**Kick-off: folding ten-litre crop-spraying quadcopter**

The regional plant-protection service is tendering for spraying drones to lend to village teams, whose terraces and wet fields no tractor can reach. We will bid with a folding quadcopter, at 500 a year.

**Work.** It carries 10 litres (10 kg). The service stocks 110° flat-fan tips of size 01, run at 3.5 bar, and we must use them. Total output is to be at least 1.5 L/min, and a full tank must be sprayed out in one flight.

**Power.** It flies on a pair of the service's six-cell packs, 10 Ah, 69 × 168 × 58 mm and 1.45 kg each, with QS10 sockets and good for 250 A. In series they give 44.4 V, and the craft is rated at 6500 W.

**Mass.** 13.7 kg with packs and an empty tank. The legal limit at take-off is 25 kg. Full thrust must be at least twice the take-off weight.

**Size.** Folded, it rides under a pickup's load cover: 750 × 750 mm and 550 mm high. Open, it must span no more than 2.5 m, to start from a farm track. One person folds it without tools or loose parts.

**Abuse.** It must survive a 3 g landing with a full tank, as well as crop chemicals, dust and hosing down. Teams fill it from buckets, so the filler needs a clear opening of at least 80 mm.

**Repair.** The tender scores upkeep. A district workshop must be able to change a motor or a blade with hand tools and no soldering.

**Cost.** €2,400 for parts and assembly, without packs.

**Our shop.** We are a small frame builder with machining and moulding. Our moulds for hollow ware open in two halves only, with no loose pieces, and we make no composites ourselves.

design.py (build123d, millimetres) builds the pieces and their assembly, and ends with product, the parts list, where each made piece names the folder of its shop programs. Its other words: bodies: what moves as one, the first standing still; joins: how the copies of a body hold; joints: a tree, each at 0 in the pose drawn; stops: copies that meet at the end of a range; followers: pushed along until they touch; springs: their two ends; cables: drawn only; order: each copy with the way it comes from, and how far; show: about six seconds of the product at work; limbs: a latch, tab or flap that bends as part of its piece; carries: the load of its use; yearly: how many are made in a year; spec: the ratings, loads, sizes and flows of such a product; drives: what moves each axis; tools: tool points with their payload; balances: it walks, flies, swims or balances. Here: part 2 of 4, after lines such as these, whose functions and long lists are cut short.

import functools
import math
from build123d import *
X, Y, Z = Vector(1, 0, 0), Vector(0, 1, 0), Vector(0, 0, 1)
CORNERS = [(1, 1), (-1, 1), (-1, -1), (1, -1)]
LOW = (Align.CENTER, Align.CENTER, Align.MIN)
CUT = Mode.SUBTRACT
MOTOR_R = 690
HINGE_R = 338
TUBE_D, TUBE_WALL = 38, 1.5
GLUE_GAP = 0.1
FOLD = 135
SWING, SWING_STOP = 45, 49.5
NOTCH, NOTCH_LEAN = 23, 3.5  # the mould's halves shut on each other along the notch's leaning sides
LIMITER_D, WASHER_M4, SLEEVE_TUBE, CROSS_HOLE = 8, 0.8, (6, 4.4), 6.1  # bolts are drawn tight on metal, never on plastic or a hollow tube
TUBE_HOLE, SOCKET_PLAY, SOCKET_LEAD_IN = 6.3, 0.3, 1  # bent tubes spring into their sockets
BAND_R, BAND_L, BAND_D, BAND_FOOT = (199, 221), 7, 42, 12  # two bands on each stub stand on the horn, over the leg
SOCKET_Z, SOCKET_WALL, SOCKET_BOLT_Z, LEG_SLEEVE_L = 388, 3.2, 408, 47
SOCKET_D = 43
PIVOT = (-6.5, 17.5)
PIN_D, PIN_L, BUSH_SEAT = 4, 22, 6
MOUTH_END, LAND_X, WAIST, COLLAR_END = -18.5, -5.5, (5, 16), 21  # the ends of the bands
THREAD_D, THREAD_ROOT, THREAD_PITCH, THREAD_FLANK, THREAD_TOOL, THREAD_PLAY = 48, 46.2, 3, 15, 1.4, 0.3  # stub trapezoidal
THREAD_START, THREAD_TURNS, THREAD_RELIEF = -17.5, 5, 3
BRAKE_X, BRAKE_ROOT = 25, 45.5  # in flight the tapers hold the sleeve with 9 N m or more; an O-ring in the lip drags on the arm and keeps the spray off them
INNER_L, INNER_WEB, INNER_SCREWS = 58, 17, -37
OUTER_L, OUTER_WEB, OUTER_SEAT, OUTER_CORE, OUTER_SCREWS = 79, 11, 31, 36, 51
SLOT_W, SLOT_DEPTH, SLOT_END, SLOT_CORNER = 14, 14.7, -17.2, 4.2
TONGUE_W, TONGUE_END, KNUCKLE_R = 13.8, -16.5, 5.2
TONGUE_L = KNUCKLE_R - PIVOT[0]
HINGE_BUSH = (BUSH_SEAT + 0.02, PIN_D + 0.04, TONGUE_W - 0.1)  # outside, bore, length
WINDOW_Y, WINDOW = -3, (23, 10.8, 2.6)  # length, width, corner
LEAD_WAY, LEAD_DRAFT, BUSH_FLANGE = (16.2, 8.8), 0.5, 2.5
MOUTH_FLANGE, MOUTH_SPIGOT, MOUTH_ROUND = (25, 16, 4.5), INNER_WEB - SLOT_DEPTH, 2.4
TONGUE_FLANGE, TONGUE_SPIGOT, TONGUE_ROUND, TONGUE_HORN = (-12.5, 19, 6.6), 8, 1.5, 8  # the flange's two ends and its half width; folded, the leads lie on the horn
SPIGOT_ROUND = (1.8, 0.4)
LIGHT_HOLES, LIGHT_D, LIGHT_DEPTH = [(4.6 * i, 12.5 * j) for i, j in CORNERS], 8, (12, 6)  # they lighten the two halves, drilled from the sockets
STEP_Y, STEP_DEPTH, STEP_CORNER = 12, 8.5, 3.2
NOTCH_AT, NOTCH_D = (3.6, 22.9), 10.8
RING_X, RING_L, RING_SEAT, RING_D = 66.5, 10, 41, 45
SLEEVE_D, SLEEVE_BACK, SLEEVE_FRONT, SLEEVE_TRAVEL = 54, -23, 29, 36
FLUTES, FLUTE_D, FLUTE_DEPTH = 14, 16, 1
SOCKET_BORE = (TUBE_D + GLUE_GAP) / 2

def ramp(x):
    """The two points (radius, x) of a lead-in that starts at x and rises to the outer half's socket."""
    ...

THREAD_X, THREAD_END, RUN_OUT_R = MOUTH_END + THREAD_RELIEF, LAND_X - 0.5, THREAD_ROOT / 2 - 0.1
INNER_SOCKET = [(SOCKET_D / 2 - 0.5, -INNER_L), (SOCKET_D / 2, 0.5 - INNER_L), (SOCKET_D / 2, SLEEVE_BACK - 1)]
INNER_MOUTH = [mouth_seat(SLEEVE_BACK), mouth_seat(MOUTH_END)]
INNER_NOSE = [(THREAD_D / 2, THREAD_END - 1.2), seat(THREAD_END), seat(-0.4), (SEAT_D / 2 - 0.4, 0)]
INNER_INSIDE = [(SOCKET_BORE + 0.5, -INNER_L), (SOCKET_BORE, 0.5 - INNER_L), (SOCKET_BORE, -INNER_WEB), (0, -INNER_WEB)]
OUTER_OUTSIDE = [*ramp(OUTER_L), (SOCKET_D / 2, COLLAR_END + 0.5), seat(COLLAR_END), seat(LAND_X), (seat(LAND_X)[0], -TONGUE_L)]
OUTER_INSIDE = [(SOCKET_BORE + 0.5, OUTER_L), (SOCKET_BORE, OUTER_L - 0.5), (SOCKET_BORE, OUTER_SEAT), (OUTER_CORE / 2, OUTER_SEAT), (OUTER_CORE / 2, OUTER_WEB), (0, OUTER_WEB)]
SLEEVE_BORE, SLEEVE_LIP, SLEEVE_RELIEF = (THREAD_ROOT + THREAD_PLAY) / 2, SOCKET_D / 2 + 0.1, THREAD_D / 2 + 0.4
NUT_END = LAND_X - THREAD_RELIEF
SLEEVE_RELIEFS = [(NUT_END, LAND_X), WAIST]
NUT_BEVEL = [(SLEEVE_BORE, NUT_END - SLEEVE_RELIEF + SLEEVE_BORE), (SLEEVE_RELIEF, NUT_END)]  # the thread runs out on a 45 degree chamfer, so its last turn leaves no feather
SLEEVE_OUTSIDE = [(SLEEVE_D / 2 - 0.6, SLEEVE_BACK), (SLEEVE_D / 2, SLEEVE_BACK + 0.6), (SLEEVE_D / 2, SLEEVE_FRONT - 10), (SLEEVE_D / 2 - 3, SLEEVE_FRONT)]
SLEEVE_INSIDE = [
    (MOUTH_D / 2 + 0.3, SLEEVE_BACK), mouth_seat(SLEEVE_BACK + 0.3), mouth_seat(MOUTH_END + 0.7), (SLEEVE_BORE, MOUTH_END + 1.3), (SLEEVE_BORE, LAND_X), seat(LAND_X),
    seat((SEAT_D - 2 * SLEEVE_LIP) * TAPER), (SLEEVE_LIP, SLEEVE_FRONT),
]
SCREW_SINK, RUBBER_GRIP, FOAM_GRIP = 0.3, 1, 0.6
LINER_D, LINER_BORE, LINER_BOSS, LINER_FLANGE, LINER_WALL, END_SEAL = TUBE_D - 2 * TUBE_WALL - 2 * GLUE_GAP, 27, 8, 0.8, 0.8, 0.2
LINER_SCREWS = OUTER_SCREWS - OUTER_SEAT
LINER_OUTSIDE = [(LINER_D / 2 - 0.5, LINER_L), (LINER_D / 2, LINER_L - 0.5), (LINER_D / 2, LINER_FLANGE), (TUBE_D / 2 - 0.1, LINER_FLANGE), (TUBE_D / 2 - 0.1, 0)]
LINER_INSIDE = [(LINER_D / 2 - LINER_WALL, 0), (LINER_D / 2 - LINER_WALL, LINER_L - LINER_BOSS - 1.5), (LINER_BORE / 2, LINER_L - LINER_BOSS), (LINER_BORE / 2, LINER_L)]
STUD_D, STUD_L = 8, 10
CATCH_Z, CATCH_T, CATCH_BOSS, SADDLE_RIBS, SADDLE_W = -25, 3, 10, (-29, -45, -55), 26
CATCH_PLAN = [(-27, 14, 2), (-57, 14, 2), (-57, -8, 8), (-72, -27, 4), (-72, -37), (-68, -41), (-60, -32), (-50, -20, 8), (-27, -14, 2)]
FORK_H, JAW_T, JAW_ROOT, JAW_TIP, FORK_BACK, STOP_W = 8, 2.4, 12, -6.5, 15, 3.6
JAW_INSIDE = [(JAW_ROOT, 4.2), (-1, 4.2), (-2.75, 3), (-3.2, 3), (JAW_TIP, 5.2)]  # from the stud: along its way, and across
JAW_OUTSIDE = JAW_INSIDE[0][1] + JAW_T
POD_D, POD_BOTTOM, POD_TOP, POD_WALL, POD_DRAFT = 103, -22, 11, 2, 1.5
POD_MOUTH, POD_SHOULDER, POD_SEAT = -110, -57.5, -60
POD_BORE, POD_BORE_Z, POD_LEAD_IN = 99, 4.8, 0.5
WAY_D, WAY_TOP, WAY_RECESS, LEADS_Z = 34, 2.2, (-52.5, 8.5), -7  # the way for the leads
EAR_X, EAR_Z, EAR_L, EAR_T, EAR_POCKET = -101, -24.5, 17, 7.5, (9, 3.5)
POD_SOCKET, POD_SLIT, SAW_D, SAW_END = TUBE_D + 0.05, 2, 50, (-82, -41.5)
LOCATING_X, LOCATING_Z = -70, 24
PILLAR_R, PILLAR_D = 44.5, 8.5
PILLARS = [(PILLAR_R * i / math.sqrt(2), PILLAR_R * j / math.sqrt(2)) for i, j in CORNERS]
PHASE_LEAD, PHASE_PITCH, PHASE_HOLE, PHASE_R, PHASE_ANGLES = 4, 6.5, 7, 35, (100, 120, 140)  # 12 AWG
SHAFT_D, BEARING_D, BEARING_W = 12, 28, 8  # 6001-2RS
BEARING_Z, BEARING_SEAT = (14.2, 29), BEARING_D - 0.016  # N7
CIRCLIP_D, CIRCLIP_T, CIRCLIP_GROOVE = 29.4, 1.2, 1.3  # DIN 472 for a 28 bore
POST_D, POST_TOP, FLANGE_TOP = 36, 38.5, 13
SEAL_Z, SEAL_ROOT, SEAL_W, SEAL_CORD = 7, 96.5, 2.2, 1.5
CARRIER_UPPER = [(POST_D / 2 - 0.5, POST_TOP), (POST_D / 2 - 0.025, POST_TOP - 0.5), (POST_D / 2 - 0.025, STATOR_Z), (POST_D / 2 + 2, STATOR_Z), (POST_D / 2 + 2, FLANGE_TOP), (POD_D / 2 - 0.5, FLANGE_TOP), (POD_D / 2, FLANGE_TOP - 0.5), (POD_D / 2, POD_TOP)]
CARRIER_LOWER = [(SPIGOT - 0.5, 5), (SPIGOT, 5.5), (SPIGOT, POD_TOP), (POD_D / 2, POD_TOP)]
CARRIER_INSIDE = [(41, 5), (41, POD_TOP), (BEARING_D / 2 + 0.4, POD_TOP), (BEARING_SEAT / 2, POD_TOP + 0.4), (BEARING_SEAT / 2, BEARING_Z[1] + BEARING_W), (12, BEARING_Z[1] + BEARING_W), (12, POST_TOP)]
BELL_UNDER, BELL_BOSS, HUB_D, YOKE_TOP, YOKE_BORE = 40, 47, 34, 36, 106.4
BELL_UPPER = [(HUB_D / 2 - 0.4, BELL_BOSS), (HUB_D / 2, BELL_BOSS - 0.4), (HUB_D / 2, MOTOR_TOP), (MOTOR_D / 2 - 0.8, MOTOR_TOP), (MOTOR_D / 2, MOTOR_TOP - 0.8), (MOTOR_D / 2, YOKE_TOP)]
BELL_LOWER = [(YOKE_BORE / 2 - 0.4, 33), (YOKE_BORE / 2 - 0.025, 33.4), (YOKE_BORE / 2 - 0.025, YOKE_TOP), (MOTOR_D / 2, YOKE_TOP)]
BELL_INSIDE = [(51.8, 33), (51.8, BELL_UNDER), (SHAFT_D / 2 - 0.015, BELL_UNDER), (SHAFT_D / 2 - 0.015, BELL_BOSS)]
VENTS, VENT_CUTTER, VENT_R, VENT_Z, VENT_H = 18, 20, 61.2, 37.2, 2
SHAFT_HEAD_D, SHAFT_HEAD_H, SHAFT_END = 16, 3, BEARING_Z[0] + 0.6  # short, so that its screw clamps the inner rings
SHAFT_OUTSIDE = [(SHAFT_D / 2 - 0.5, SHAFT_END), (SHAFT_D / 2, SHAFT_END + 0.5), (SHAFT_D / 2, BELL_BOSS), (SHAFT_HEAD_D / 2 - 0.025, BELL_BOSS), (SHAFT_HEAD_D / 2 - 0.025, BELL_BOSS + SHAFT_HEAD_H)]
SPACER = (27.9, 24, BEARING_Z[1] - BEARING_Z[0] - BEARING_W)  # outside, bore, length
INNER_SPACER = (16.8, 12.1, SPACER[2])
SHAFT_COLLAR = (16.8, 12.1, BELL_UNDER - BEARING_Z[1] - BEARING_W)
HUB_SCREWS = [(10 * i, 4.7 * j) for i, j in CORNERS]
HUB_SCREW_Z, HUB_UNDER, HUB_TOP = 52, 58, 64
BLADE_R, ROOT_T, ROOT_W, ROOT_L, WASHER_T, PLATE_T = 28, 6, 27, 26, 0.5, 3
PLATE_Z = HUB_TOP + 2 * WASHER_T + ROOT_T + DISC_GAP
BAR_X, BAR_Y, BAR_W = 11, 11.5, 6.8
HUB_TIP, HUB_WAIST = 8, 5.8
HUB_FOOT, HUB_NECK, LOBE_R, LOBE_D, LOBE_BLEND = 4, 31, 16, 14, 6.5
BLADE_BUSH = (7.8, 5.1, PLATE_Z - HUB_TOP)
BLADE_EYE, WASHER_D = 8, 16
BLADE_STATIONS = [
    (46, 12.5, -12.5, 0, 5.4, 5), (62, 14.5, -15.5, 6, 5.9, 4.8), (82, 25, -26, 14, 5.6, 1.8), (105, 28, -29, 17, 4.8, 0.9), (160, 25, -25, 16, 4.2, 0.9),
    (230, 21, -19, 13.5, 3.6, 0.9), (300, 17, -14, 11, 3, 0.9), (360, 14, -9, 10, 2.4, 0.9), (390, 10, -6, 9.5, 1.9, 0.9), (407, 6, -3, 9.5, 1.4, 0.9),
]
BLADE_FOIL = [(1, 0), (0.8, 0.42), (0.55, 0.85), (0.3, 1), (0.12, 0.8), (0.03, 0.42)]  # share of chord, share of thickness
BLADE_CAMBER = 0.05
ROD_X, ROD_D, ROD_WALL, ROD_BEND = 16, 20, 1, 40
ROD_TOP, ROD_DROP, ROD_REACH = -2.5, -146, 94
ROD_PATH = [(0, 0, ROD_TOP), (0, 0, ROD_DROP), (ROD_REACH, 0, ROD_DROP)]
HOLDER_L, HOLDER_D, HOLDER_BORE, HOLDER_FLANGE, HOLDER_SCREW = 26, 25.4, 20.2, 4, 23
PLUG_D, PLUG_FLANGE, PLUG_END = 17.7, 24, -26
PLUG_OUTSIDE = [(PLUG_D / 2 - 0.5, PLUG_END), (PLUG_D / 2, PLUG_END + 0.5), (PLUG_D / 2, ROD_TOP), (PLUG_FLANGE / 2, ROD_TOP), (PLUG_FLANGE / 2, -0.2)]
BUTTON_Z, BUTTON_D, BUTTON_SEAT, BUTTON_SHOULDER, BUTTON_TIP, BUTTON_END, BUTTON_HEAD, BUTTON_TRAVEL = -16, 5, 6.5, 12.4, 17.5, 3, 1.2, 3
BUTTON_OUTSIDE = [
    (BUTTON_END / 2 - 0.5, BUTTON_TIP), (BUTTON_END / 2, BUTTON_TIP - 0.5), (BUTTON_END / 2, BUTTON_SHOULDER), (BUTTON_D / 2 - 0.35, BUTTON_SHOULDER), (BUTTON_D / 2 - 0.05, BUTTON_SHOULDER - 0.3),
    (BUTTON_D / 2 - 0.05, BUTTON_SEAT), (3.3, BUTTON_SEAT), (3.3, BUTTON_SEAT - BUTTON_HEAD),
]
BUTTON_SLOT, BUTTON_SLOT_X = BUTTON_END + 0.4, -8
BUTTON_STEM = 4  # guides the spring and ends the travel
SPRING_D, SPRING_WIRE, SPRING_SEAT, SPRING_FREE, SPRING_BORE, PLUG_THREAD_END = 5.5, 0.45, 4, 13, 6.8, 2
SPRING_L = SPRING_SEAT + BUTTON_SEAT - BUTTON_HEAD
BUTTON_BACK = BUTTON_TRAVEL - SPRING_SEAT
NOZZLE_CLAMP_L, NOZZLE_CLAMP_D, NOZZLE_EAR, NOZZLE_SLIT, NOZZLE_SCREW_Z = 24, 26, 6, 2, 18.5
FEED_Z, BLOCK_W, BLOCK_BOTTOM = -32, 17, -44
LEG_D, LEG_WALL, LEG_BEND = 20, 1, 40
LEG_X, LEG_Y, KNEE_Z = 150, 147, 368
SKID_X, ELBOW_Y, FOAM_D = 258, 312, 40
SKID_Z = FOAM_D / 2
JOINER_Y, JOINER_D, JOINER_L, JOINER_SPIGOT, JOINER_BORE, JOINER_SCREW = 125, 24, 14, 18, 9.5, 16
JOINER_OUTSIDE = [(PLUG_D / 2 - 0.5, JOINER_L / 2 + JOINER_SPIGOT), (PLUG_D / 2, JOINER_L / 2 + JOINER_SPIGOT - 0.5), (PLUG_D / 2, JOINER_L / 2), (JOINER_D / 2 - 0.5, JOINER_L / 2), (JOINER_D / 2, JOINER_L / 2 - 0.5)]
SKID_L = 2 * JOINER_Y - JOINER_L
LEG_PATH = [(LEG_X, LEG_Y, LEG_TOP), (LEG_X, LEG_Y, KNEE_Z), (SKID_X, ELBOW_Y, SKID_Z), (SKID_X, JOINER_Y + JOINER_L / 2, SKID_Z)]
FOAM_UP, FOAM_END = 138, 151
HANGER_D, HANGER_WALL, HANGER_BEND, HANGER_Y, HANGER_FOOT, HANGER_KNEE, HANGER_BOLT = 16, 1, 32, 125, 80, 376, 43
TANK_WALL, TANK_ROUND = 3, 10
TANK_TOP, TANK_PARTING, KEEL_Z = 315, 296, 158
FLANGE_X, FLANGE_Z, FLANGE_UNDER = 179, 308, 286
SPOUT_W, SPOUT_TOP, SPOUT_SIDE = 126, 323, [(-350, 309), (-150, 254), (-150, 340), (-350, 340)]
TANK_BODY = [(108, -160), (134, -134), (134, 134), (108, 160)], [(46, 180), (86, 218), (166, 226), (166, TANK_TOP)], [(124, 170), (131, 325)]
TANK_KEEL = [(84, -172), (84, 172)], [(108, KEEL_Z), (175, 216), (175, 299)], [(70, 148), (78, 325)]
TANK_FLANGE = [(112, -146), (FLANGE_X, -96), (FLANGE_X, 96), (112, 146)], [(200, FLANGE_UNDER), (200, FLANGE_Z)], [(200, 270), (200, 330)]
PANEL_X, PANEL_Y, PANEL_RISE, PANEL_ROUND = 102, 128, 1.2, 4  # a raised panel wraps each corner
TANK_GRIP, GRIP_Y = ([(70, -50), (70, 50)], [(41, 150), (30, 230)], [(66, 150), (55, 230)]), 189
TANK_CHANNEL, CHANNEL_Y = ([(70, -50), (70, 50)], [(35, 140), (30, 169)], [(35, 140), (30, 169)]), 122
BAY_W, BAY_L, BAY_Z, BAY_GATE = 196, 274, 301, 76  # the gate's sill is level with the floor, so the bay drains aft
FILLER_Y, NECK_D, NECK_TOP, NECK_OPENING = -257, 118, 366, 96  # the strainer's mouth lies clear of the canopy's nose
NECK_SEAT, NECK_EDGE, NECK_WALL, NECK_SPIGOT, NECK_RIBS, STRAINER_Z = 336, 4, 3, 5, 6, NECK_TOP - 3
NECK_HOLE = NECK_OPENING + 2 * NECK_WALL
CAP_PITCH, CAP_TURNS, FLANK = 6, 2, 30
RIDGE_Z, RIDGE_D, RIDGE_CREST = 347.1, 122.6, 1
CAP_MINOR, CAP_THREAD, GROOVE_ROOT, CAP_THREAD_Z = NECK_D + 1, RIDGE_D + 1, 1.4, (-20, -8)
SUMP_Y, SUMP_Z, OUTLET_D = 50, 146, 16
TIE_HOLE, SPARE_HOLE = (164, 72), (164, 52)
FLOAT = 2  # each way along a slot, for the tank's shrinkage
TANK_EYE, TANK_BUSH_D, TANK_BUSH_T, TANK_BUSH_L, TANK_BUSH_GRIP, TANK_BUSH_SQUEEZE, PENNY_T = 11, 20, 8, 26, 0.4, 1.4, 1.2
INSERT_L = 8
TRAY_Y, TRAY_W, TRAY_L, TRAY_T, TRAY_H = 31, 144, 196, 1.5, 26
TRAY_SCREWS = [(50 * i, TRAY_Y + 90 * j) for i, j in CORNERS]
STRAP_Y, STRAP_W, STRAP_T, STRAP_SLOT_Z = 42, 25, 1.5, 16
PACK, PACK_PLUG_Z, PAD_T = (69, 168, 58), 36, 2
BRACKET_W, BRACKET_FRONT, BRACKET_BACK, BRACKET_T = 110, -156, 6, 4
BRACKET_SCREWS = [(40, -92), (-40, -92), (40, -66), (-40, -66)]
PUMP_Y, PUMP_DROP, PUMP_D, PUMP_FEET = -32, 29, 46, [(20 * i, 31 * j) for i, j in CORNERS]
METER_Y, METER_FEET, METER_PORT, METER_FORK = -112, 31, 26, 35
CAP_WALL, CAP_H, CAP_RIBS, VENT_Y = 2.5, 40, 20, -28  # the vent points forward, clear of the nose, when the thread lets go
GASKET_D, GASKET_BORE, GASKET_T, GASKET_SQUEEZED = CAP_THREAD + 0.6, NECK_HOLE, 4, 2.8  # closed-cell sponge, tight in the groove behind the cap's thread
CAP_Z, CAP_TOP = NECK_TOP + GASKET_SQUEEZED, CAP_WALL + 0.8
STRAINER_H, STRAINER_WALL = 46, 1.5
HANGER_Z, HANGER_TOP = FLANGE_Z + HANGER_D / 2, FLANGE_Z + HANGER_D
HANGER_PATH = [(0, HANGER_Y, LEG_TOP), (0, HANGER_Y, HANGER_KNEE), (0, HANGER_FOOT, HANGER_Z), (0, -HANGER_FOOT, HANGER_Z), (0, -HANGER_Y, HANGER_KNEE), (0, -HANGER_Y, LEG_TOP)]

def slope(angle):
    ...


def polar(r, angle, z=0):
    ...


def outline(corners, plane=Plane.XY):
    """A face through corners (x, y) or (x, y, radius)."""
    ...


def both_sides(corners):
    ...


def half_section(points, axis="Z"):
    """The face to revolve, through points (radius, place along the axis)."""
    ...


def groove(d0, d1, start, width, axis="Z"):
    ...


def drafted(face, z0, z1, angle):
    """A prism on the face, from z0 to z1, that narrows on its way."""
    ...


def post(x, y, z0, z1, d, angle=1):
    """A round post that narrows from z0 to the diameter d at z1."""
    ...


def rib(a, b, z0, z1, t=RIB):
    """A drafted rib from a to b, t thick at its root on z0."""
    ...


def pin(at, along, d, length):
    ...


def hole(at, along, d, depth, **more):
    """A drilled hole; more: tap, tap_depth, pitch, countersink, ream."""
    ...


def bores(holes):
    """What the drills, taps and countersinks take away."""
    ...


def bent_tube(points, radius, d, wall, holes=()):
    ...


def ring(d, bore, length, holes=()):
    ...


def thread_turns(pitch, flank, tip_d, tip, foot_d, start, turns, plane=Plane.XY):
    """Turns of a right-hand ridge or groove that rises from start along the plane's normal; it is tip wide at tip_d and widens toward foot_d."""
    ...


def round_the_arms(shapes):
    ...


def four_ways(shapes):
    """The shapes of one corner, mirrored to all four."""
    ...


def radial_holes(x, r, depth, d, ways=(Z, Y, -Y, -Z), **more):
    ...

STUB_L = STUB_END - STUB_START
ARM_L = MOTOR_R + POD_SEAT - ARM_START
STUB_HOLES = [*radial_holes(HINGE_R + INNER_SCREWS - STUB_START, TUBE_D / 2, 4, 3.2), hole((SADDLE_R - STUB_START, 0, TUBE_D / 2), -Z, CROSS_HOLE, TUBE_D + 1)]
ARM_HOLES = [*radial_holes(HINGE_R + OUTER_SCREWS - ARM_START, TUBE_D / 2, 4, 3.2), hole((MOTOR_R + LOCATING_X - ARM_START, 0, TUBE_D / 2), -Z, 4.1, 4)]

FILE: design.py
INNER_HOLES = radial_holes(INNER_SCREWS, SOCKET_D / 2, 4, 3.2, (Z, Y, -Y), countersink=7.3) + radial_holes(INNER_SCREWS, SOCKET_D / 2, 4, 3.2, (-Z,))
OUTER_HOLES = radial_holes(OUTER_SCREWS, SOCKET_D / 2, 4, 3.2, countersink=7.3)
INNER_POCKETS, OUTER_POCKETS = ([hole((x, y, z), way, LIGHT_D, deep) for y, z in LIGHT_HOLES] for x, way, deep in zip((-INNER_WEB, OUTER_WEB), (X, -X), LIGHT_DEPTH))
LINER_HOLES = [hole(polar(LINER_D / 2, a, LINER_SCREWS), -polar(1, a), 2.5, 6.6, tap=3, tap_depth=5.2) for a in (0, 90, 180, 270)]


def make_tube_liner():
    with BuildPart() as liner:
        revolve(half_section([*LINER_OUTSIDE, *LINER_INSIDE]), Axis.Z)
        add(bores(LINER_HOLES), mode=CUT)
    return liner.part


def carbon_tube(length, holes):
    with BuildPart() as tube:
        with BuildSketch(Plane.YZ):
            Circle(TUBE_D / 2)
            Circle(TUBE_D / 2 - TUBE_WALL, mode=CUT)
        extrude(amount=length)
        add(bores(holes), mode=CUT)
    return tube.part


def make_stub_tube():
    return carbon_tube(STUB_L, STUB_HOLES)


def make_arm_tube():
    return carbon_tube(ARM_L, ARM_HOLES)


def make_stub_band():
    with BuildPart() as band:
        with BuildSketch(Plane.YZ):
            Circle(BAND_D / 2)
            Polygon((-BAND_FOOT / 2, -NOTCH), (BAND_FOOT / 2, -NOTCH), (BAND_FOOT, -BAND_FOOT), (-BAND_FOOT, -BAND_FOOT), align=None)
        extrude(amount=BAND_L / 2, both=True, taper=0.5)
        Cylinder(SOCKET_BORE, BAND_L, rotation=(0, 90, 0), mode=CUT)
    return band.part


def knuckle_waste(radius, way):
    """The corner that is rounded off about the pivot; way: the side along x on which it lies."""
    x, y = PIVOT
    with BuildSketch() as waste:
        with Locations((x + way * 6, y + 6)):
            Rectangle(12, 12)
        with Locations(PIVOT):
            Circle(radius, mode=CUT)
    return waste.sketch


def blunt_bar(end, width):
    """The slot's outline, or the tongue's: it starts at end and runs out on the pivot's side."""
    return outline([(end, -width / 2, SLOT_CORNER), (SLEEVE_D / 2 + 4, -width / 2, SLOT_CORNER), (SLEEVE_D / 2 + 4, width / 2, SLOT_CORNER), (end, width / 2, SLOT_CORNER)])


def window():
    with BuildSketch(mode=Mode.PRIVATE) as way:
        with Locations((WINDOW_Y, 0)):
            RectangleRounded(*WINDOW)
    return way.face()


def make_inner_hinge():
    neck = [(RUN_OUT_R, MOUTH_END), (RUN_OUT_R, THREAD_X), (THREAD_D / 2, THREAD_X)]
    with BuildPart() as half:
        revolve(half_section([*INNER_SOCKET, *neck, *INNER_NOSE, (0, 0), *INNER_INSIDE[::-1]], "X"), Axis.X)
        for turn in thread_turns(THREAD_PITCH, THREAD_FLANK, THREAD_ROOT, THREAD_TOOL, THREAD_D + 1, THREAD_START, THREAD_TURNS, Plane.YZ):
            add(turn, mode=CUT)
        revolve(half_section([INNER_SOCKET[-1], *INNER_MOUTH, (SOCKET_D / 2, MOUTH_END)], "X"), Axis.X)
        extrude(Plane.YZ * blunt_bar(SLOT_END, SLOT_W), SLOT_DEPTH, dir=-X, mode=CUT)
        extrude(Plane.YZ * window(), INNER_WEB, dir=-X, mode=CUT)
        extrude(knuckle_waste(-PIVOT[0], 1), THREAD_D / 2, both=True, mode=CUT)
        add([pin((*PIVOT, PIN_L / 2 + 0.5), Z, 6, 10), pin((*PIVOT, -THREAD_D / 2), Z, PIN_D - 0.02, THREAD_D)], mode=CUT)
        add(bores(INNER_HOLES + INNER_POCKETS), mode=CUT)
    return half.part


def make_outer_hinge():
    with BuildPart() as half:
        revolve(half_section([*OUTER_OUTSIDE, (0, -TONGUE_L), *OUTER_INSIDE[::-1]], "X"), Axis.X)
        revolve(groove(RING_SEAT, SOCKET_D + 1, RING_X, RING_L, "X"), Axis.X, mode=CUT)
        revolve(half_section([*ramp(RING_X), (SOCKET_D / 2 + 1, RING_X)], "X"), Axis.X, mode=CUT)
        with BuildSketch(Plane.YZ):
            Circle(THREAD_D / 2)
            add(blunt_bar(TONGUE_END, TONGUE_W), mode=CUT)
        extrude(amount=-TONGUE_L, mode=CUT)
        # Room for the other half's cheeks as the arm folds
        with BuildSketch(Plane.YZ):
            with Locations((STEP_Y + 15, TONGUE_W / 2 + 15), (STEP_Y + 15, -TONGUE_W / 2 - 15)):
                RectangleRounded(30, 30, STEP_CORNER)
        extrude(amount=STEP_DEPTH, mode=CUT)
        extrude(Plane.YZ.offset(-TONGUE_L) * window(), TONGUE_L + OUTER_WEB, dir=X, mode=CUT)
        with BuildSketch():
            add(knuckle_waste(KNUCKLE_R, -1))
            with Locations(NOTCH_AT):
                Circle(NOTCH_D / 2)
            with Locations(PIVOT):
                Circle(BUSH_SEAT / 2)
        extrude(amount=TONGUE_W / 2, both=True, mode=CUT)
        add(bores(OUTER_HOLES + OUTER_POCKETS), mode=CUT)
    return half.part


FLUTE_R = SLEEVE_D / 2 - FLUTE_DEPTH + FLUTE_D / 2
NUT_START = THREAD_START - THREAD_PITCH / 2 + 0.13  # tightened, the inboard flanks bear


def make_lock_sleeve():
    with BuildPart() as sleeve:
        revolve(half_section([*SLEEVE_OUTSIDE, *SLEEVE_INSIDE[::-1]], "X"), Axis.X)
        for a, b in SLEEVE_RELIEFS:
            revolve(groove(SOCKET_D, 2 * SLEEVE_RELIEF, a, b - a, "X"), Axis.X, mode=CUT)
        revolve(half_section([*NUT_BEVEL, (SLEEVE_LIP, NUT_END)], "X"), Axis.X, mode=CUT)
        revolve(groove(SOCKET_D, BRAKE_ROOT, BRAKE_X, SEAL_W, "X"), Axis.X, mode=CUT)
        for turn in thread_turns(THREAD_PITCH, THREAD_FLANK, THREAD_D + THREAD_PLAY, THREAD_TOOL, THREAD_ROOT - 0.2, NUT_START, THREAD_TURNS - 1, Plane.YZ):
            add(turn, mode=CUT)
        with BuildSketch(Plane.YZ.offset(SLEEVE_BACK)):
            with PolarLocations(FLUTE_R, FLUTES):
                Circle(FLUTE_D / 2)
        extrude(amount=SLEEVE_FRONT - SLEEVE_BACK, mode=CUT)
    return sleeve.part


def lead_way(spigot, ends, sides):
    """The way through a bush, flared at both mouths; ends, sides: the radii of its four walls at the flange."""
    flares = []
    for plane, size, rounds, lip, over in zip((Plane.XZ, Plane.YZ), LEAD_WAY, (ends, sides), SPIGOT_ROUND, (0.1, 0.05)):
        top, bottom = BUSH_FLANGE + over, -spigot - over
        narrow = size / 2 - (top - bottom) * slope(LEAD_DRAFT)
        right, left = (
            [(way * x, *rest) for x, *rest in ((20, bottom - 1), (20, bottom), (narrow, bottom, lip), (size / 2, top, radius), (20, top), (20, top + 1))]
            for way, radius in zip((1, -1), rounds)
        )
        flares.append(Solid.extrude(outline(right + left[::-1], plane.offset(-21)), plane.z_dir * 42))
    return flares[0] & flares[1]


def lead_bush(flange, spigot, ends, sides):
    """z = 0 is the underside of the flange; x runs along the window."""
    length, width, corner = WINDOW
    with BuildPart() as bush:
        add(rounded_end(drafted(flange, 0, BUSH_FLANGE, 1), 0.5, Z))
        with BuildSketch():
            RectangleRounded(length - 2 * GLUE_GAP, width - 2 * GLUE_GAP, corner - GLUE_GAP)
        extrude(amount=-spigot, taper=LEAD_DRAFT)
        add(lead_way(spigot, ends, sides), mode=CUT)
    return bush.part


def make_mouth_bush():
    length, width, corner = MOUTH_FLANGE
    return lead_bush(outline([(length / 2 * i, width / 2 * j, corner) for i, j in CORNERS]), MOUTH_SPIGOT, (MOUTH_ROUND, MOUTH_ROUND), (MOUTH_ROUND, MOUTH_ROUND))


def make_tongue_bush():
    far, near, half = TONGUE_FLANGE
    return lead_bush(outline([(far, -half, 3), (near, -half, 2), (near, half, 2), (far, half, 3)]), TONGUE_SPIGOT, (TONGUE_HORN, MOUTH_ROUND), (TONGUE_ROUND, TONGUE_ROUND))


def make_hinge_bush():
    return ring(*HINGE_BUSH)


def fork_place():
    """Where the stud of the folded arm comes to rest, as the next hinge sees it; x points the way it goes."""
    pivot = Vector(HINGE_R + PIVOT[0], PIVOT[1])
    reach = (Vector(MOTOR_R + PILLARS[0][0], PILLARS[0][1]) - pivot).rotate(Axis.Z, FOLD)
    return Location(Plane((pivot + reach).rotate(Axis.Z, -90) - X * HINGE_R, x_dir=reach.normalized(), z_dir=Z))


FORK = fork_place()


def make_arm_catch():
    """The stud's axis is z; the saddle is drawn as the hinge sees it."""
    hinge = FORK.inverse()
    jaw = [(STUD_D / 2 + 0.05, STOP_W / 2), (JAW_ROOT, STOP_W / 2, 0.8), (*JAW_INSIDE[0], 0.8), *JAW_INSIDE[1:], (JAW_TIP, JAW_OUTSIDE), (FORK_BACK, JAW_OUTSIDE, 1)]
    saddle = [rib((x, -SADDLE_W / 2), (x, SADDLE_W / 2), CATCH_Z - 1, CATCH_Z + 9, 2.2) for x in SADDLE_RIBS] + [post(INNER_SCREWS, 0, CATCH_Z - 1, CATCH_Z + 5, CATCH_BOSS)]
    with BuildPart() as catch:
        add(drafted(outline(jaw + [(x, -y, *r) for x, y, *r in jaw[::-1]]), CATCH_Z, CATCH_Z - FORK_H, 0.5))
        extrude(outline(CATCH_PLAN, Plane.XY.offset(CATCH_Z)).moved(hinge), CATCH_T, dir=-Z)
        add([shape.moved(hinge) for shape in saddle])
        add([shape.moved(hinge) for shape in (pin((0, 0, 0), -X, SOCKET_D, INNER_L), pin((INNER_SCREWS, 0, 0), -Z, 3.4, CATCH_T - CATCH_Z))], mode=CUT)
    return catch.part


def make_stop_ring():
    return ring(RING_D, RING_SEAT - RUBBER_GRIP, RING_L)


# ---- Power unit
EAR_Y, EAR_FACE, EAR_ROOT = EAR_POCKET[1] / 2 + EAR_T, Y.rotate(Axis.X, -POD_DRAFT), -18.5
POD_HOLES = [
    *[hole((x, y, POD_BOTTOM), Z, 4.5, POD_BORE_Z - POD_BOTTOM + 1) for x, y in PILLARS],
    *[hole((ROD_X, y, POD_BOTTOM), Z, 3.3, 9.6, tap=4, tap_depth=8.3) for y in (-HOLDER_SCREW, HOLDER_SCREW)],
    hole((LOCATING_X, 0, LOCATING_Z), -Z, 3.3, 9, tap=4, tap_depth=7),
    hole((EAR_X, EAR_Y, EAR_Z), -EAR_FACE, 4.5, EAR_T + 0.5),
    hole(Vector(EAR_X, EAR_Y, EAR_Z) - EAR_FACE * (EAR_T + 1), -EAR_FACE, 3.3, EAR_T + 7, tap=4, tap_depth=EAR_T + 4.5),
]


def pod_room(top):
    room = post(0, 0, top, POD_BOTTOM + POD_WALL, POD_BORE - 2.8, POD_DRAFT)
    return room.fillet(2, room.faces().sort_by(Axis.Z)[0].edges())


def pod_way():
    """From the socket into the pod, with a recess above it that thins the wall."""
    cone = Solid.make_cone(WAY_D / 2, WAY_D / 2 - 0.8, 20, Plane((POD_SEAT - 1, 0, 0), z_dir=X))
    end, top = WAY_RECESS
    side = [(POD_SEAT - 2, -WAY_D), (0, -WAY_D), (0, WAY_TOP - 1.5), (end, WAY_TOP), (end, top), (POD_SEAT - 2, top + 0.3)]
    return cone & Solid.extrude(outline(side, Plane.XZ.offset(-WAY_D)), -Y * 2 * WAY_D)


def pod_slit():
    """What the slitting saw takes away."""
    with BuildSketch(Plane.XZ.offset(-POD_SLIT / 2), mode=Mode.PRIVATE) as cut:
        with Locations((SAW_END[0] - SAW_D / 2, SAW_END[1])):
            SlotCenterToCenter(SAW_D, SAW_D)
    return Solid.extrude(cut.sketch.face(), -Y * POD_SLIT)


def socket_core():
    return Solid.make_cone(POD_SOCKET / 2 - 0.3, POD_SOCKET / 2 - 1, POD_SEAT - POD_MOUTH, Plane((POD_MOUTH, 0, 0), z_dir=X))


def pillar_cores():
    return [post(x, y, POD_BOTTOM - 1, POD_BORE_Z - 11, 3.4) for x, y in PILLARS]


def make_motor_pod(stock=0):
    """stock: what the casting has on the faces that are machined."""
    top = POD_TOP + stock
    with BuildPart() as pod:
        revolve(half_section([(0, POD_BOTTOM), (POD_D / 2 + POD_BOTTOM * slope(POD_DRAFT), POD_BOTTOM), (POD_D / 2, 0), (POD_D / 2 - top * slope(POD_DRAFT), top), (0, top)]), Axis.Z)
        fillet(pod.faces().sort_by(Axis.Z)[0].edges(), 2)
        add(pin((POD_MOUTH, 0, 0), X, SOCKET_D, -POD_MOUTH - 40))
        add(Solid.extrude(outline([(POD_SHOULDER + 0.5, top), (0, top), (0, 30), (POD_SHOULDER - 0.5, 30)], Plane.XZ.offset(-30)), -Y * 60), mode=CUT)
        # Gussets, the locating screw's boss and the clamp's ears
        with BuildSketch():
            Polygon((-84, -20), (-28, -42), (-28, 42), (-84, 20), align=None)
        extrude(amount=1.5, both=True, taper=3)
        add(post(LOCATING_X, 0, SOCKET_D / 2 - 2, LOCATING_Z, 9, 3))
        add(drafted(outline([(EAR_X + EAR_L / 2 * i, (EAR_Y + (EAR_ROOT - EAR_Z) * slope(POD_DRAFT)) * j, 1.5) for i, j in CORNERS]), EAR_ROOT, EAR_Z - 5, POD_DRAFT))
        add(pod_room(top), mode=CUT)
        half, inner, outer = PILLAR_D / 2 + 0.7, PILLAR_R - PILLAR_D / 2 - 0.7, POD_BORE / 2 + 0.6
        add(round_the_arms([drafted(outline([(inner, -half, half - 0.1), (outer, -half), (outer, half), (inner, half, half - 0.1)]), POD_BOTTOM + 1.5, POD_BORE_Z + stock, POD_DRAFT)]))
        add([post(ROD_X, y, POD_BOTTOM + 2, POD_BOTTOM + 12, 8, 2) for y in (-HOLDER_SCREW, HOLDER_SCREW)])
        pocket = outline([(EAR_X + EAR_POCKET[0] / 2 * i, EAR_POCKET[1] / 2 * j, 1.2) for i, j in CORNERS])
        add([pod_way(), drafted(pocket, EAR_Z - 6, EAR_ROOT - 2.5, POD_DRAFT)], mode=CUT)
        if stock:
            add([socket_core(), *[post(x, y, POD_TOP, POD_BORE_Z - 8, 3.6) for x, y in PILLARS], *pillar_cores()], mode=CUT)
        else:
            add([pin((POD_MOUTH, 0, 0), X, POD_SOCKET, POD_SEAT - POD_MOUTH), pin((0, 0, POD_BORE_Z), Z, POD_BORE, 10), pod_slit()], mode=CUT)
            revolve(half_section([(POD_BORE / 2 - 1, POD_TOP), (POD_BORE / 2 - 1, POD_TOP - POD_LEAD_IN - 1), (POD_BORE / 2 + POD_LEAD_IN, POD_TOP)]), Axis.Z, mode=CUT)
            add(bores(POD_HOLES), mode=CUT)
    return pod.part


CARRIER_HOLES = [
    *[hole((x, y, 5), Z, 3.3, 11, tap=4, tap_depth=9.6) for x, y in PILLARS],
    *[hole(polar(PHASE_R, a, FLANGE_TOP), -Z, PHASE_HOLE, 4) for a in PHASE_ANGLES],
]

def make_stator_carrier():
    with BuildPart() as carrier:
        revolve(half_section([*CARRIER_UPPER, *CARRIER_LOWER[-2::-1], *CARRIER_INSIDE]), Axis.Z)
        revolve(groove(SEAL_ROOT, POD_D, SEAL_Z, SEAL_W), Axis.Z, mode=CUT)
        revolve(groove(SHAFT_D, CIRCLIP_D, BEARING_Z[0] - CIRCLIP_GROOVE, CIRCLIP_GROOVE), Axis.Z, mode=CUT)
        add(bores(CARRIER_HOLES), mode=CUT)
    return carrier.part


BELL_HOLES = [hole((x, y, BELL_BOSS), -Z, 2.5, 10, tap=3, tap_depth=8.8) for x, y in HUB_SCREWS]


def make_rotor_bell():
    with BuildPart() as bell:
        revolve(half_section([*BELL_UPPER, *BELL_LOWER[-2::-1], *BELL_INSIDE]), Axis.Z)
        with BuildSketch(Plane.XY.offset(VENT_Z)):
            with PolarLocations(VENT_R, VENTS):
                Circle(VENT_CUTTER / 2)
        extrude(amount=VENT_H, mode=CUT)
        add(bores(BELL_HOLES), mode=CUT)
    return bell.part


SHAFT_HOLE = hole((0, 0, SHAFT_END), Z, 4.2, 14, tap=5, tap_depth=11)


def make_rotor_shaft():
    with BuildPart() as shaft:
        revolve(half_section([(0, SHAFT_END), *SHAFT_OUTSIDE, (0, BELL_BOSS + SHAFT_HEAD_H)]), Axis.Z)
        add(bores([SHAFT_HOLE]), mode=CUT)
    return shaft.part


def make_bearing_spacer():
    return ring(*SPACER)


def make_inner_spacer():
    return ring(*INNER_SPACER)


def make_shaft_collar():
    return ring(*SHAFT_COLLAR)


def hub_shape():
    """The diamond that the hub and its plate share."""
    corners = [(BLADE_R + HUB_TIP, -5.5, 5), (BLADE_R + HUB_TIP, 5.5, 5), (BAR_X + 1, BAR_Y + HUB_WAIST, 8), (-BAR_X - 1, BAR_Y + HUB_WAIST, 8)]
    return outline(corners + [(-x, -y, r) for x, y, r in corners])


def hub_foot():
    """The four-lobed flange that stands on the bell."""
    with BuildSketch() as foot:
        Circle(LOBE_R)
        with PolarLocations(LOBE_R, 4, start_angle=45):
            Circle(LOBE_D / 2)
        fillet([v for v in foot.vertices() if abs(math.hypot(v.X, v.Y) - LOBE_R) < 0.01 and abs(v.Y) > 1], LOBE_BLEND)
    return foot.sketch


def hub_bars():
    with BuildSketch() as bars:
        with Locations((0, -BAR_Y), (0, BAR_Y)):
            SlotCenterToCenter(2 * BAR_X, BAR_W)
    return bars.sketch


PLATE_SCREWS = [(0, -BAR_Y), (0, BAR_Y)]
BLADE_BOLTS = [(BLADE_R, 0), (-BLADE_R, 0)]


def make_hub():
    with BuildPart() as hub:
        extrude(Plane.XY.offset(BELL_BOSS) * hub_foot(), HUB_FOOT, dir=Z)
        with Locations((0, 0, BELL_BOSS)):
            Cylinder(HUB_NECK / 2, HUB_UNDER - BELL_BOSS, align=LOW)
            Cylinder(SHAFT_HEAD_D / 2, SHAFT_HEAD_H + 0.5, align=LOW, mode=CUT)
        extrude(Plane.XY.offset(HUB_UNDER) * hub_shape(), HUB_TOP - HUB_UNDER, dir=Z)
        extrude(Plane.XY.offset(HUB_TOP) * hub_bars(), PLATE_Z - HUB_TOP)
        with Locations(*[(x, y, HUB_TOP) for x, y in HUB_SCREWS]):
            CounterBoreHole(1.7, 3, HUB_TOP - HUB_SCREW_Z)
        add(bores([hole((x, y, PLATE_Z), -Z, 2.5, 9, tap=3, tap_depth=7) for x, y in PLATE_SCREWS]), mode=CUT)
        add([pin((x, y, HUB_UNDER), Z, 5, HUB_TOP - HUB_UNDER) for x, y in BLADE_BOLTS], mode=CUT)
    return hub.part


def hub_plate_shape():
    with BuildSketch() as shape:
        add(hub_shape())
        RectangleRounded(13, 13, 4, mode=CUT)
        for way in (1, -1):
            add(outline([(way * 10, -8, 2), (way * 20, -4, 2), (way * 20, 4, 2), (way * 10, 8, 2)][::way]), mode=CUT)
        with Locations(*BLADE_BOLTS):
            Circle(2.6, mode=CUT)
        with Locations(*PLATE_SCREWS):
            Circle(1.7, mode=CUT)
    return shape.sketch


def make_hub_plate():
    with BuildPart() as plate:
        extrude(hub_plate_shape(), PLATE_T)
    return plate.part


def blade_section(station, hand):
    """Points round one section, from the trailing edge over the back to the trailing edge again."""
    r, lead, trail, pitch, thick, land = station

    def point(share, side, full):
        y = lead + (trail - lead) * share
        camber = 4 * BLADE_CAMBER * (lead - trail) * share * (1 - share) * min(pitch / 7, 1)
        return Vector(r - BLADE_R, hand * y, y * slope(pitch) + camber + side * (full * (thick - land * share) + land * share) / 2)

    return [*(point(s, 1, f) for s, f in BLADE_FOIL), point(0, 0, 0), *(point(s, -1, f) for s, f in BLADE_FOIL[::-1])]


def blade(hand):
    """hand: 1 turns anticlockwise, seen from above."""
    sections = []
    for station in BLADE_STATIONS:
        points = blade_section(station, hand)
        sections.append(Face(Wire([Edge.make_spline(points, parameters=[0, 2, 4.5, 7, 9, 10.3, 11.2, 12.1, 13.4, 15.4, 17.9, 20.4, 22.4]), Edge.make_line(points[-1], points[0])])))
    with BuildPart() as part:
        loft(sections)
        with BuildSketch():
            add(outline([(-ROOT_W / 2, -ROOT_W / 2, 11.5), (ROOT_L, -ROOT_W / 2, 8), (ROOT_L, ROOT_W / 2, 8), (-ROOT_W / 2, ROOT_W / 2, 11.5)]))
        extrude(amount=ROOT_T / 2, both=True, taper=1)
        Cylinder(BLADE_EYE / 2, ROOT_T, mode=CUT)
    return part.part


def make_blade_ccw():
    return blade(1)


def make_blade_cw():
    return blade(-1)


def make_blade_bush():
    return ring(*BLADE_BUSH)


def make_blade_washer():
    return ring(WASHER_D, BLADE_EYE + 0.2, WASHER_T)


# ---- Spray rod
HOLDER_HOLES = [
    hole((0, 0, ROD_TOP), -Z, HOLDER_BORE, HOLDER_L),
    *[hole(polar(HOLDER_D / 2 + 0.1, 180 + a, BUTTON_Z), polar(1, a), BUTTON_D + 0.1, 4.5) for a in (-SWING, 0, SWING)],
    hole((HOLDER_D / 2 + 0.1, 0, BUTTON_Z), -X, 8.5, 4.5),
]
ROD_HOLES = [hole((-ROD_D / 2, 0, BUTTON_Z), X, BUTTON_D + 0.1, 3), hole((ROD_D / 2, 0, BUTTON_Z), -X, 8.2, 3.5)]


def make_rod_holder(drilled=True):
    with BuildPart() as holder:
        with BuildSketch():
            add(outline([(x * way, y * way, r) for way in (1, -1) for x, y, r in ((18, 0, 16), (5, HOLDER_SCREW + 5.5, 4), (-5, HOLDER_SCREW + 5.5, 4))]))
        extrude(amount=-HOLDER_FLANGE, taper=0.6)
        add([post(0, 0, -1, -HOLDER_L, HOLDER_D, 0.6), post(0, 0, -1, -5.5, 29.4)])
        add([post(0, 0, 0, -HOLDER_L, HOLDER_BORE - 1, 0.7), pin((0, 0, 0), -Z, PLUG_FLANGE + 0.4, -ROD_TOP)], mode=CUT)
        add([pin((0, y, 0), -Z, 4.5, HOLDER_FLANGE) for y in (-HOLDER_SCREW, HOLDER_SCREW)], mode=CUT)
        if drilled:
            add(bores(HOLDER_HOLES), mode=CUT)
            with Locations((BUTTON_SLOT_X - HOLDER_D / 2, 0, BUTTON_Z)):
                Box(HOLDER_D, HOLDER_D, BUTTON_SLOT, mode=CUT)
    return holder.part


def make_spray_rod():
    return bent_tube(ROD_PATH, ROD_BEND, ROD_D, ROD_WALL, ROD_HOLES)


def make_rod_plug():
    with BuildPart() as plug:
        revolve(half_section([(0, PLUG_END), *PLUG_OUTSIDE, (0, PLUG_OUTSIDE[-1][1])]), Axis.Z)
        add([pin((x, 0, BUTTON_Z), X, d, 2 * PLUG_D) for x, d in ((-PLUG_D, BUTTON_D), (-BUTTON_SEAT, SPRING_BORE), (PLUG_THREAD_END, 8))], mode=CUT)
    return plug.part


def make_lock_button():
    with BuildPart() as button:
        revolve(half_section([(0, BUTTON_TIP), *BUTTON_OUTSIDE, (BUTTON_STEM / 2, BUTTON_SEAT - BUTTON_HEAD), (BUTTON_STEM / 2, BUTTON_BACK), (0, BUTTON_BACK)]), Axis.Z)
    return button.part


def make_button_spring():
    return ring(SPRING_D, SPRING_D - 2 * SPRING_WIRE, SPRING_L)


# Ports M10 x 1
NOZZLE_CLAMP_HOLES = [
    hole((0, 0, BLOCK_BOTTOM), Z, 9, FEED_Z - BLOCK_BOTTOM, tap=10, pitch=1, tap_depth=7),
    *[hole((way * NOZZLE_CLAMP_L / 2, 0, FEED_Z), -X * way, 9, 12, tap=10, pitch=1, tap_depth=7) for way in (1, -1)],
    hole((0, NOZZLE_EAR, NOZZLE_SCREW_Z), -Y, 4.5, NOZZLE_EAR - 0.8),
    hole((0, -NOZZLE_EAR, NOZZLE_SCREW_Z), Y, 3.3, NOZZLE_EAR + 2, tap=4, tap_depth=NOZZLE_EAR + 0.6),
]


def nozzle_clamp_section():
    with BuildSketch() as section:
        Circle(NOZZLE_CLAMP_D / 2)
        add(outline(both_sides([(BLOCK_W / 2, BLOCK_BOTTOM, 1), (BLOCK_W / 2, FEED_Z + 8, 3), (NOZZLE_EAR, FEED_Z + 12, 5.5), (NOZZLE_EAR, NOZZLE_SCREW_Z + 6, 1.5)])))
        fillet([v for v in section.vertices() if abs(math.hypot(v.X, v.Y) - NOZZLE_CLAMP_D / 2) < 0.01 and abs(abs(v.X) - NOZZLE_EAR) < 0.01], 5.5)
    return section.sketch


def make_nozzle_clamp():
    with BuildPart() as clamp:
        extrude(Plane.YZ * nozzle_clamp_section(), NOZZLE_CLAMP_L / 2, both=True)
        add([pin(X * -NOZZLE_CLAMP_L, X, ROD_D + 0.04, 2 * NOZZLE_CLAMP_L), *bores(NOZZLE_CLAMP_HOLES)], mode=CUT)
        Box(NOZZLE_CLAMP_L, NOZZLE_SLIT, 2 * NOZZLE_SCREW_Z, align=LOW, mode=CUT)
    return clamp.part


# ---- Landing gear
def leg_path(hand):
    return [(x, hand * y, z) for x, y, z in LEG_PATH]


def leg_holes(hand):
    return [hole((LEG_X, hand * LEG_Y + LEG_D / 2, SOCKET_BOLT_Z), -Y, TUBE_HOLE, LEG_D + 1), hole((SKID_X, hand * (JOINER_Y + JOINER_SCREW), SKID_Z + LEG_D / 2), -Z, 4.2, 3)]


def make_leg_a():
    return bent_tube(leg_path(1), LEG_BEND, LEG_D, LEG_WALL, leg_holes(1))


def make_leg_b():
    return bent_tube(leg_path(-1), LEG_BEND, LEG_D, LEG_WALL, leg_holes(-1))


SKID_HOLES = [hole((0, LEG_D / 2, z), -Y, 4.2, 3) for z in (JOINER_SCREW - JOINER_L / 2, SKID_L - JOINER_SCREW + JOINER_L / 2)]
JOINER_HOLES = [hole((0, PLUG_D / 2, z), -Y, 3.3, 7.5, tap=4, tap_depth=6.1) for z in (-JOINER_SCREW, JOINER_SCREW)]
HANGER_HOLES = [h for way in (1, -1) for h in (hole((0, way * (HANGER_Y + HANGER_D / 2), SOCKET_BOLT_Z), -Y * way, TUBE_HOLE, HANGER_D + 1), hole((0, way * HANGER_BOLT, HANGER_TOP), -Z, CROSS_HOLE, HANGER_D + 1))]


def make_skid():
    return ring(LEG_D, LEG_D - 2 * LEG_WALL, SKID_L, SKID_HOLES)


def make_skid_joiner():
    end = JOINER_OUTSIDE[0][1]
    with BuildPart() as joiner:
        revolve(half_section([(JOINER_BORE / 2, end), *JOINER_OUTSIDE, *[(r, -z) for r, z in JOINER_OUTSIDE[::-1]], (JOINER_BORE / 2, -end)]), Axis.Z)
        add(bores(JOINER_HOLES), mode=CUT)
    return joiner.part


def make_tank_hanger():
    return bent_tube(HANGER_PATH, HANGER_BEND, HANGER_D, HANGER_WALL, HANGER_HOLES)


def make_foam_elbow(hand):
    knee, elbow = (Vector(p) for p in leg_path(hand)[1:3])
    return bent_tube([elbow + (knee - elbow).normalized() * FOAM_UP, elbow, (SKID_X, hand * FOAM_END, SKID_Z)], LEG_BEND, FOAM_D, (FOAM_D - LEG_D + FOAM_GRIP) / 2)


# ---- Tank
def lump(plan, side, front, radius, inset):
    """A block with round edges, cut to three half outlines: plan (x, y), side (y, z) and front (x, z)."""
    core = None
    for corners, plane in ((plan, Plane.XY), (side, Plane.YZ), (front, Plane.XZ)):
        face = Face(outline(both_sides(corners), plane).outer_wire().offset_2d(-radius, kind=Kind.INTERSECTION))
        prism = Solid.extrude(face.moved(Pos(plane.z_dir * -500)), plane.z_dir * 1000)
        core = prism if core is None else (core & prism).solids()[0]
    return core.offset_3d([], radius - inset, kind=Kind.ARC)


def rounded_end(solid, radius, way):
    """The solid with the edge of its last face along the way rounded."""
    return solid.fillet(radius, solid.faces().sort_by(Axis((0, 0, 0), way))[-1].edges()) if radius else solid


def radial_slot(x, y, width):
    """A slot that points to the middle of its pattern."""
    with BuildSketch(mode=Mode.PRIVATE) as slot:
        with Locations((x, y)):
            SlotOverall(width + 2 * FLOAT, width, rotation=math.degrees(math.atan2(y, x)))
    return slot.face()


def tank_pockets(inset):
    """Holes through the flanges, and pockets for the inserts; the wall runs round them."""
    through = [pin((x * i, y * j, FLANGE_UNDER - 5), Z, d + 2 * inset, 30) for x, y, d in ((LEG_X, HANGER_BOLT, TANK_EYE), (*TIE_HOLE, 5.5), (*SPARE_HOLE, 5.5)) for i, j in CORNERS]
    deep = INSERT_L + 2 + inset
    blind = [rounded_end(pin((x, y, z), way, 5 + 2 * inset, deep), 1.1 * inset, way) for spots, z, way in ((TRAY_SCREWS, BAY_Z, -Z), (BRACKET_SCREWS, KEEL_Z, Z)) for x, y in spots]
    return through + blind


def tank_bay(inset):
    """The recess for the battery tray, with the gate through its rear rim."""
    x, y, gate = BAY_W / 2 + inset, BAY_L / 2 + inset, BAY_GATE / 2 + 4 + inset
    plan = outline(both_sides([(x, -y, 22 + inset), (x, y, 22 + inset), (gate, y, 12 - inset), (gate, y + 60, 12)]))
    return rounded_end(drafted(plan, TANK_TOP + 10, BAY_Z - inset, 10), 4 + inset, -Z)


@functools.cache
def tank_form(inset):
    """The tank's outside, or with inset the room within its wall."""
    r = TANK_ROUND
    with BuildPart() as form:
        with BuildSketch():
            with Locations((0, FILLER_Y + 54)):
                plan = SlotCenterToCenter(108, SPOUT_W - 2 * r, rotation=90)
        spout = drafted(plan, SPOUT_TOP - r, 230, 12) & Solid.extrude(outline(SPOUT_SIDE, Plane.YZ.offset(-80)), X * 160)
        add(lump(*TANK_BODY, r, inset))
        for swelling in (
            lump(*TANK_KEEL, r, inset),
            lump(*TANK_FLANGE, 6, inset),
            spout.solids()[0].offset_3d([], r - inset, kind=Kind.ARC),
            rounded_end(pin((0, FILLER_Y, SPOUT_TOP - r - 2), Z, NECK_D - 2 * inset, NECK_SEAT - SPOUT_TOP + r + 2 - inset), NECK_EDGE - inset, Z),
            post(0, SUMP_Y, KEEL_Z + 5, SUMP_Z + inset, 44 - 2 * inset * slope(27.5), 35),
        ):
            add(swelling)
            if inset:
                fillet(form.edges(Select.NEW), inset + 0.1)
        for recess in (tank_bay(inset), *[lump(*size, 5, -inset).moved(Pos(0, y, 0)) for size, y in ((TANK_GRIP, GRIP_Y), (TANK_GRIP, -GRIP_Y), (TANK_CHANNEL, CHANNEL_Y))]):
            add(recess, mode=CUT)
            fillet(form.edges(Select.NEW), 4 - inset)
        corner = lump(*TANK_BODY, r, PANEL_ROUND - PANEL_RISE) & Solid.make_box(60, 60, 150, Plane((PANEL_X, PANEL_Y, KEEL_Z + 20)))
        add(four_ways([corner.solids()[0].offset_3d([], PANEL_ROUND - inset, kind=Kind.ARC)]))
        add(tank_pockets(inset), mode=CUT)
    return form.part


TANK_HOLES = [hole((0, FILLER_Y, NECK_SEAT), -Z, NECK_HOLE, 6), hole((0, SUMP_Y, SUMP_Z), Z, OUTLET_D, 5)]


def make_tank():
    with BuildPart() as tank:
        add(tank_form(0))
        add(tank_form(TANK_WALL), mode=CUT)
        add(bores(TANK_HOLES), mode=CUT)
    return tank.part


def make_neck_collar():
    """Its rim is the gasket's land; the ribs carry the strainer."""
    outside, bore, spigot = NECK_D / 2, NECK_OPENING / 2, NECK_HOLE / 2 - 0.1
    foot, ledge = NECK_SEAT - NECK_SPIGOT, NECK_SEAT + NECK_WALL
    with BuildPart() as collar:
        revolve(half_section([
            (bore, foot), (spigot - 1, foot), (spigot, foot + 2), (spigot, NECK_SEAT), (outside, NECK_SEAT), (outside, NECK_TOP),
            (outside - NECK_WALL + 0.2, NECK_TOP), (outside - NECK_WALL - 0.2, ledge), (bore + 0.2, ledge),
        ]), Axis.Z)
        add([rib((bore + 0.5, 0), (outside - 2, 0), ledge - 1, STRAINER_Z, 2).rotate(Axis.Z, 360 * (k + 0.25) / NECK_RIBS) for k in range(NECK_RIBS)])
        for turn in thread_turns(CAP_PITCH, FLANK, RIDGE_D, RIDGE_CREST, NECK_D - 0.6, RIDGE_Z, CAP_TURNS):
            add(turn)
    return collar.part


VENT_HOLE = hole((0, VENT_Y, CAP_TOP), -Z, 8, 5)
GROOVE_Z = RIDGE_Z - CAP_Z + 0.45  # screwed down, the groove's lower flank bears on the ridge


def make_filler_cap(machined=True):
    """z = 0 is the face that bears on the gasket. The thread is chased after moulding"""
    skirt, bottom = CAP_THREAD / 2 + CAP_WALL, CAP_WALL - CAP_H
    with BuildPart() as cap:
        add(post(0, 0, bottom, CAP_WALL, 2 * skirt))
        fillet(cap.faces().sort_by(Axis.Z)[-1].edges(), 3)
        add([post(*list(polar(skirt - 0.3, 360 * k / CAP_RIBS))[:2], bottom, -8, 3.6, 1.5) for k in range(CAP_RIBS)])
        add(post(0, 0, CAP_WALL - 1, CAP_TOP, CAP_THREAD - 12, 30))
        low, high = CAP_THREAD_Z
        add([post(0, 0, -CAP_H, 0, CAP_MINOR - 0.2, 0.55), post(0, 0, -CAP_H, low, CAP_THREAD + 0.4)], mode=CUT)
        if machined:
            add([pin((0, 0, 0), -Z, CAP_THREAD, -high), *bores([VENT_HOLE])], mode=CUT)
            for turn in thread_turns(CAP_PITCH, FLANK, CAP_THREAD, GROOVE_ROOT, CAP_MINOR - 0.6, GROOVE_Z - CAP_PITCH, CAP_TURNS + 2):
                add(turn, mode=CUT)
    return cap.part


def make_cap_gasket():
    return ring(GASKET_D, GASKET_BORE, GASKET_T)


def strainer_slots():
    with BuildSketch() as slots:
        for k in range(-6, 7):
            y = 6 * k
            half = math.sqrt((NECK_OPENING / 2 - 7) ** 2 - y**2)
            with Locations((-half / 2 - 1, y), (half / 2 + 1, y)):
                SlotOverall(half - 3, 1.5)
    return slots.sketch


def make_strainer():
    """z = 0 is the underside of the rim."""
    t, top, foot, rim = STRAINER_WALL, NECK_OPENING / 2 - 0.4, NECK_OPENING / 2 - 2.4, NECK_D / 2 - NECK_WALL - 0.2
    with BuildPart() as strainer:
        revolve(half_section([(0, -STRAINER_H), (foot, -STRAINER_H), (top, 0), (rim, 0), (rim, t), (top - t, t), (foot - t, t - STRAINER_H), (0, t - STRAINER_H)]), Axis.Z)
        extrude(Plane.XY.offset(-STRAINER_H) * strainer_slots(), t, mode=CUT)
    return strainer.part


def tray_openings():
    with BuildSketch() as openings:
        add([radial_slot(x, y - TRAY_Y, 4.5) for x, y in TRAY_SCREWS])
        for way in (1, -1):
            with Locations(*[(way * 34, 20 * k) for k in range(-3, 4)]):
                SlotOverall(54, 8, rotation=way * 30)
    return openings.sketch


def make_battery_tray():
    half, t = TRAY_W / 2, TRAY_T
    with BuildPart() as tray:
        extrude(outline([*both_sides([(half + t, 0, 2 * t), (half + t, TRAY_H), (half, TRAY_H), (half, t, t)])], Plane.XZ), TRAY_L / 2, both=True)
        extrude(tray_openings(), t, mode=CUT)
        with BuildSketch(Plane.YZ):
            with Locations((-STRAP_Y, STRAP_SLOT_Z), (STRAP_Y, STRAP_SLOT_Z)):
                SlotOverall(STRAP_W + 6, 4)
        extrude(amount=TRAY_W, both=True, mode=CUT)
    return tray.part


def make_battery_pad():
    return block((2 * PACK[0], PACK[1], PAD_T), 6)


BRACKET_TAPS = [(x, PUMP_Y + y) for x, y in PUMP_FEET] + [(x, METER_Y) for x in (-METER_FEET, METER_FEET)]
BRACKET_HOLES = [hole((x, y, 0), Z, 2.5, BRACKET_T + 3, tap=3, tap_depth=BRACKET_T + 1.2) for x, y in BRACKET_TAPS]


def bracket_shape():
    with BuildSketch() as shape:
        add(outline(both_sides([(BRACKET_W / 2, BRACKET_FRONT, 10), (BRACKET_W / 2, -56, 10), (30, -40, 10), (30, BRACKET_BACK, 6)])))
        with Locations(*BRACKET_SCREWS):
            SlotOverall(4.5 + FLOAT, 4.5, mode=CUT)
        with Locations((0, PUMP_Y)):
            RectangleRounded(40, 44, 8, mode=CUT)
        with Locations((0, -86)):
            RectangleRounded(62, 34, 8, mode=CUT)
        with Locations((0, -134)):
            RectangleRounded(94, 28, 8, mode=CUT)
    return shape.sketch


def make_pump_bracket():
    with BuildPart() as bracket:
        extrude(bracket_shape(), BRACKET_T)
        add(bores(BRACKET_HOLES), mode=CUT)
    return bracket.part


# ---- Standard parts and bought units
def turned(points):
    with BuildPart() as part:
        revolve(half_section(points), Axis.Z)
    return part.part


def screw(d, length, head, key):
    """head: its outline (radius, z) from the shank upward; key: across the flats of its socket."""
    with BuildPart() as part:
        revolve(half_section([(0, -length), (0.39 * d, -length), (d / 2, 0.11 * d - length), *head, (0, head[-1][1])]), Axis.Z)
        with BuildSketch(Plane.XY.offset(head[-1][1])):
            RegularPolygon(key / 2, 6, major_radius=False)
        extrude(amount=-0.35 * d, mode=CUT)
    return part.part


def cap_screw(d, length):
    r = {3: 2.75, 4: 3.5}[d]
    return screw(d, length, [(d / 2, 0), (r, 0), (r, 0.9 * d), (r - 0.1 * d, d)], {3: 2.5, 4: 3}[d])


def button_screw(d, length):
    r, h = 0.95 * d, 0.55 * d
    return screw(d, length, [(d / 2, 0), (r, 0), (r, 0.15 * h), (0.8 * r, 0.6 * h), (0.45 * r, h)], {3: 2, 4: 2.5, 5: 3}[d])


def flat_screw(length):
    return screw(3, length, [(1.5, -1.86), (3.36, 0)], 2)


def tapping_screw(length):
    return turned([(0, -length), (0.3, -length), (1.45, 2.3 - length), (1.45, 0), (2.75, 0), (2.75, 1.4), (1.8, 2.4), (0, 2.4)])


def make_lock_nut():
    d, flats, hexagon, high = 4, 7, 3.2, 5
    with BuildPart() as nut:
        with BuildSketch():
            RegularPolygon(flats / 2, 6, major_radius=False)
        extrude(amount=hexagon)
        Cylinder(flats / 2 - 0.3, high, align=LOW)
        Cylinder(d / 2, high, align=LOW, mode=CUT)
    return nut.part


def insert(d, length):
    return turned([(d / 2, 0), (d / 2 + 0.5, 0), (d / 2 + 0.5, -length), (d / 2, -length)])


def block(size, radius):
    with BuildPart() as part:
        with BuildSketch():
            RectangleRounded(size[0], size[1], radius)
        extrude(amount=size[2])
    return part.part
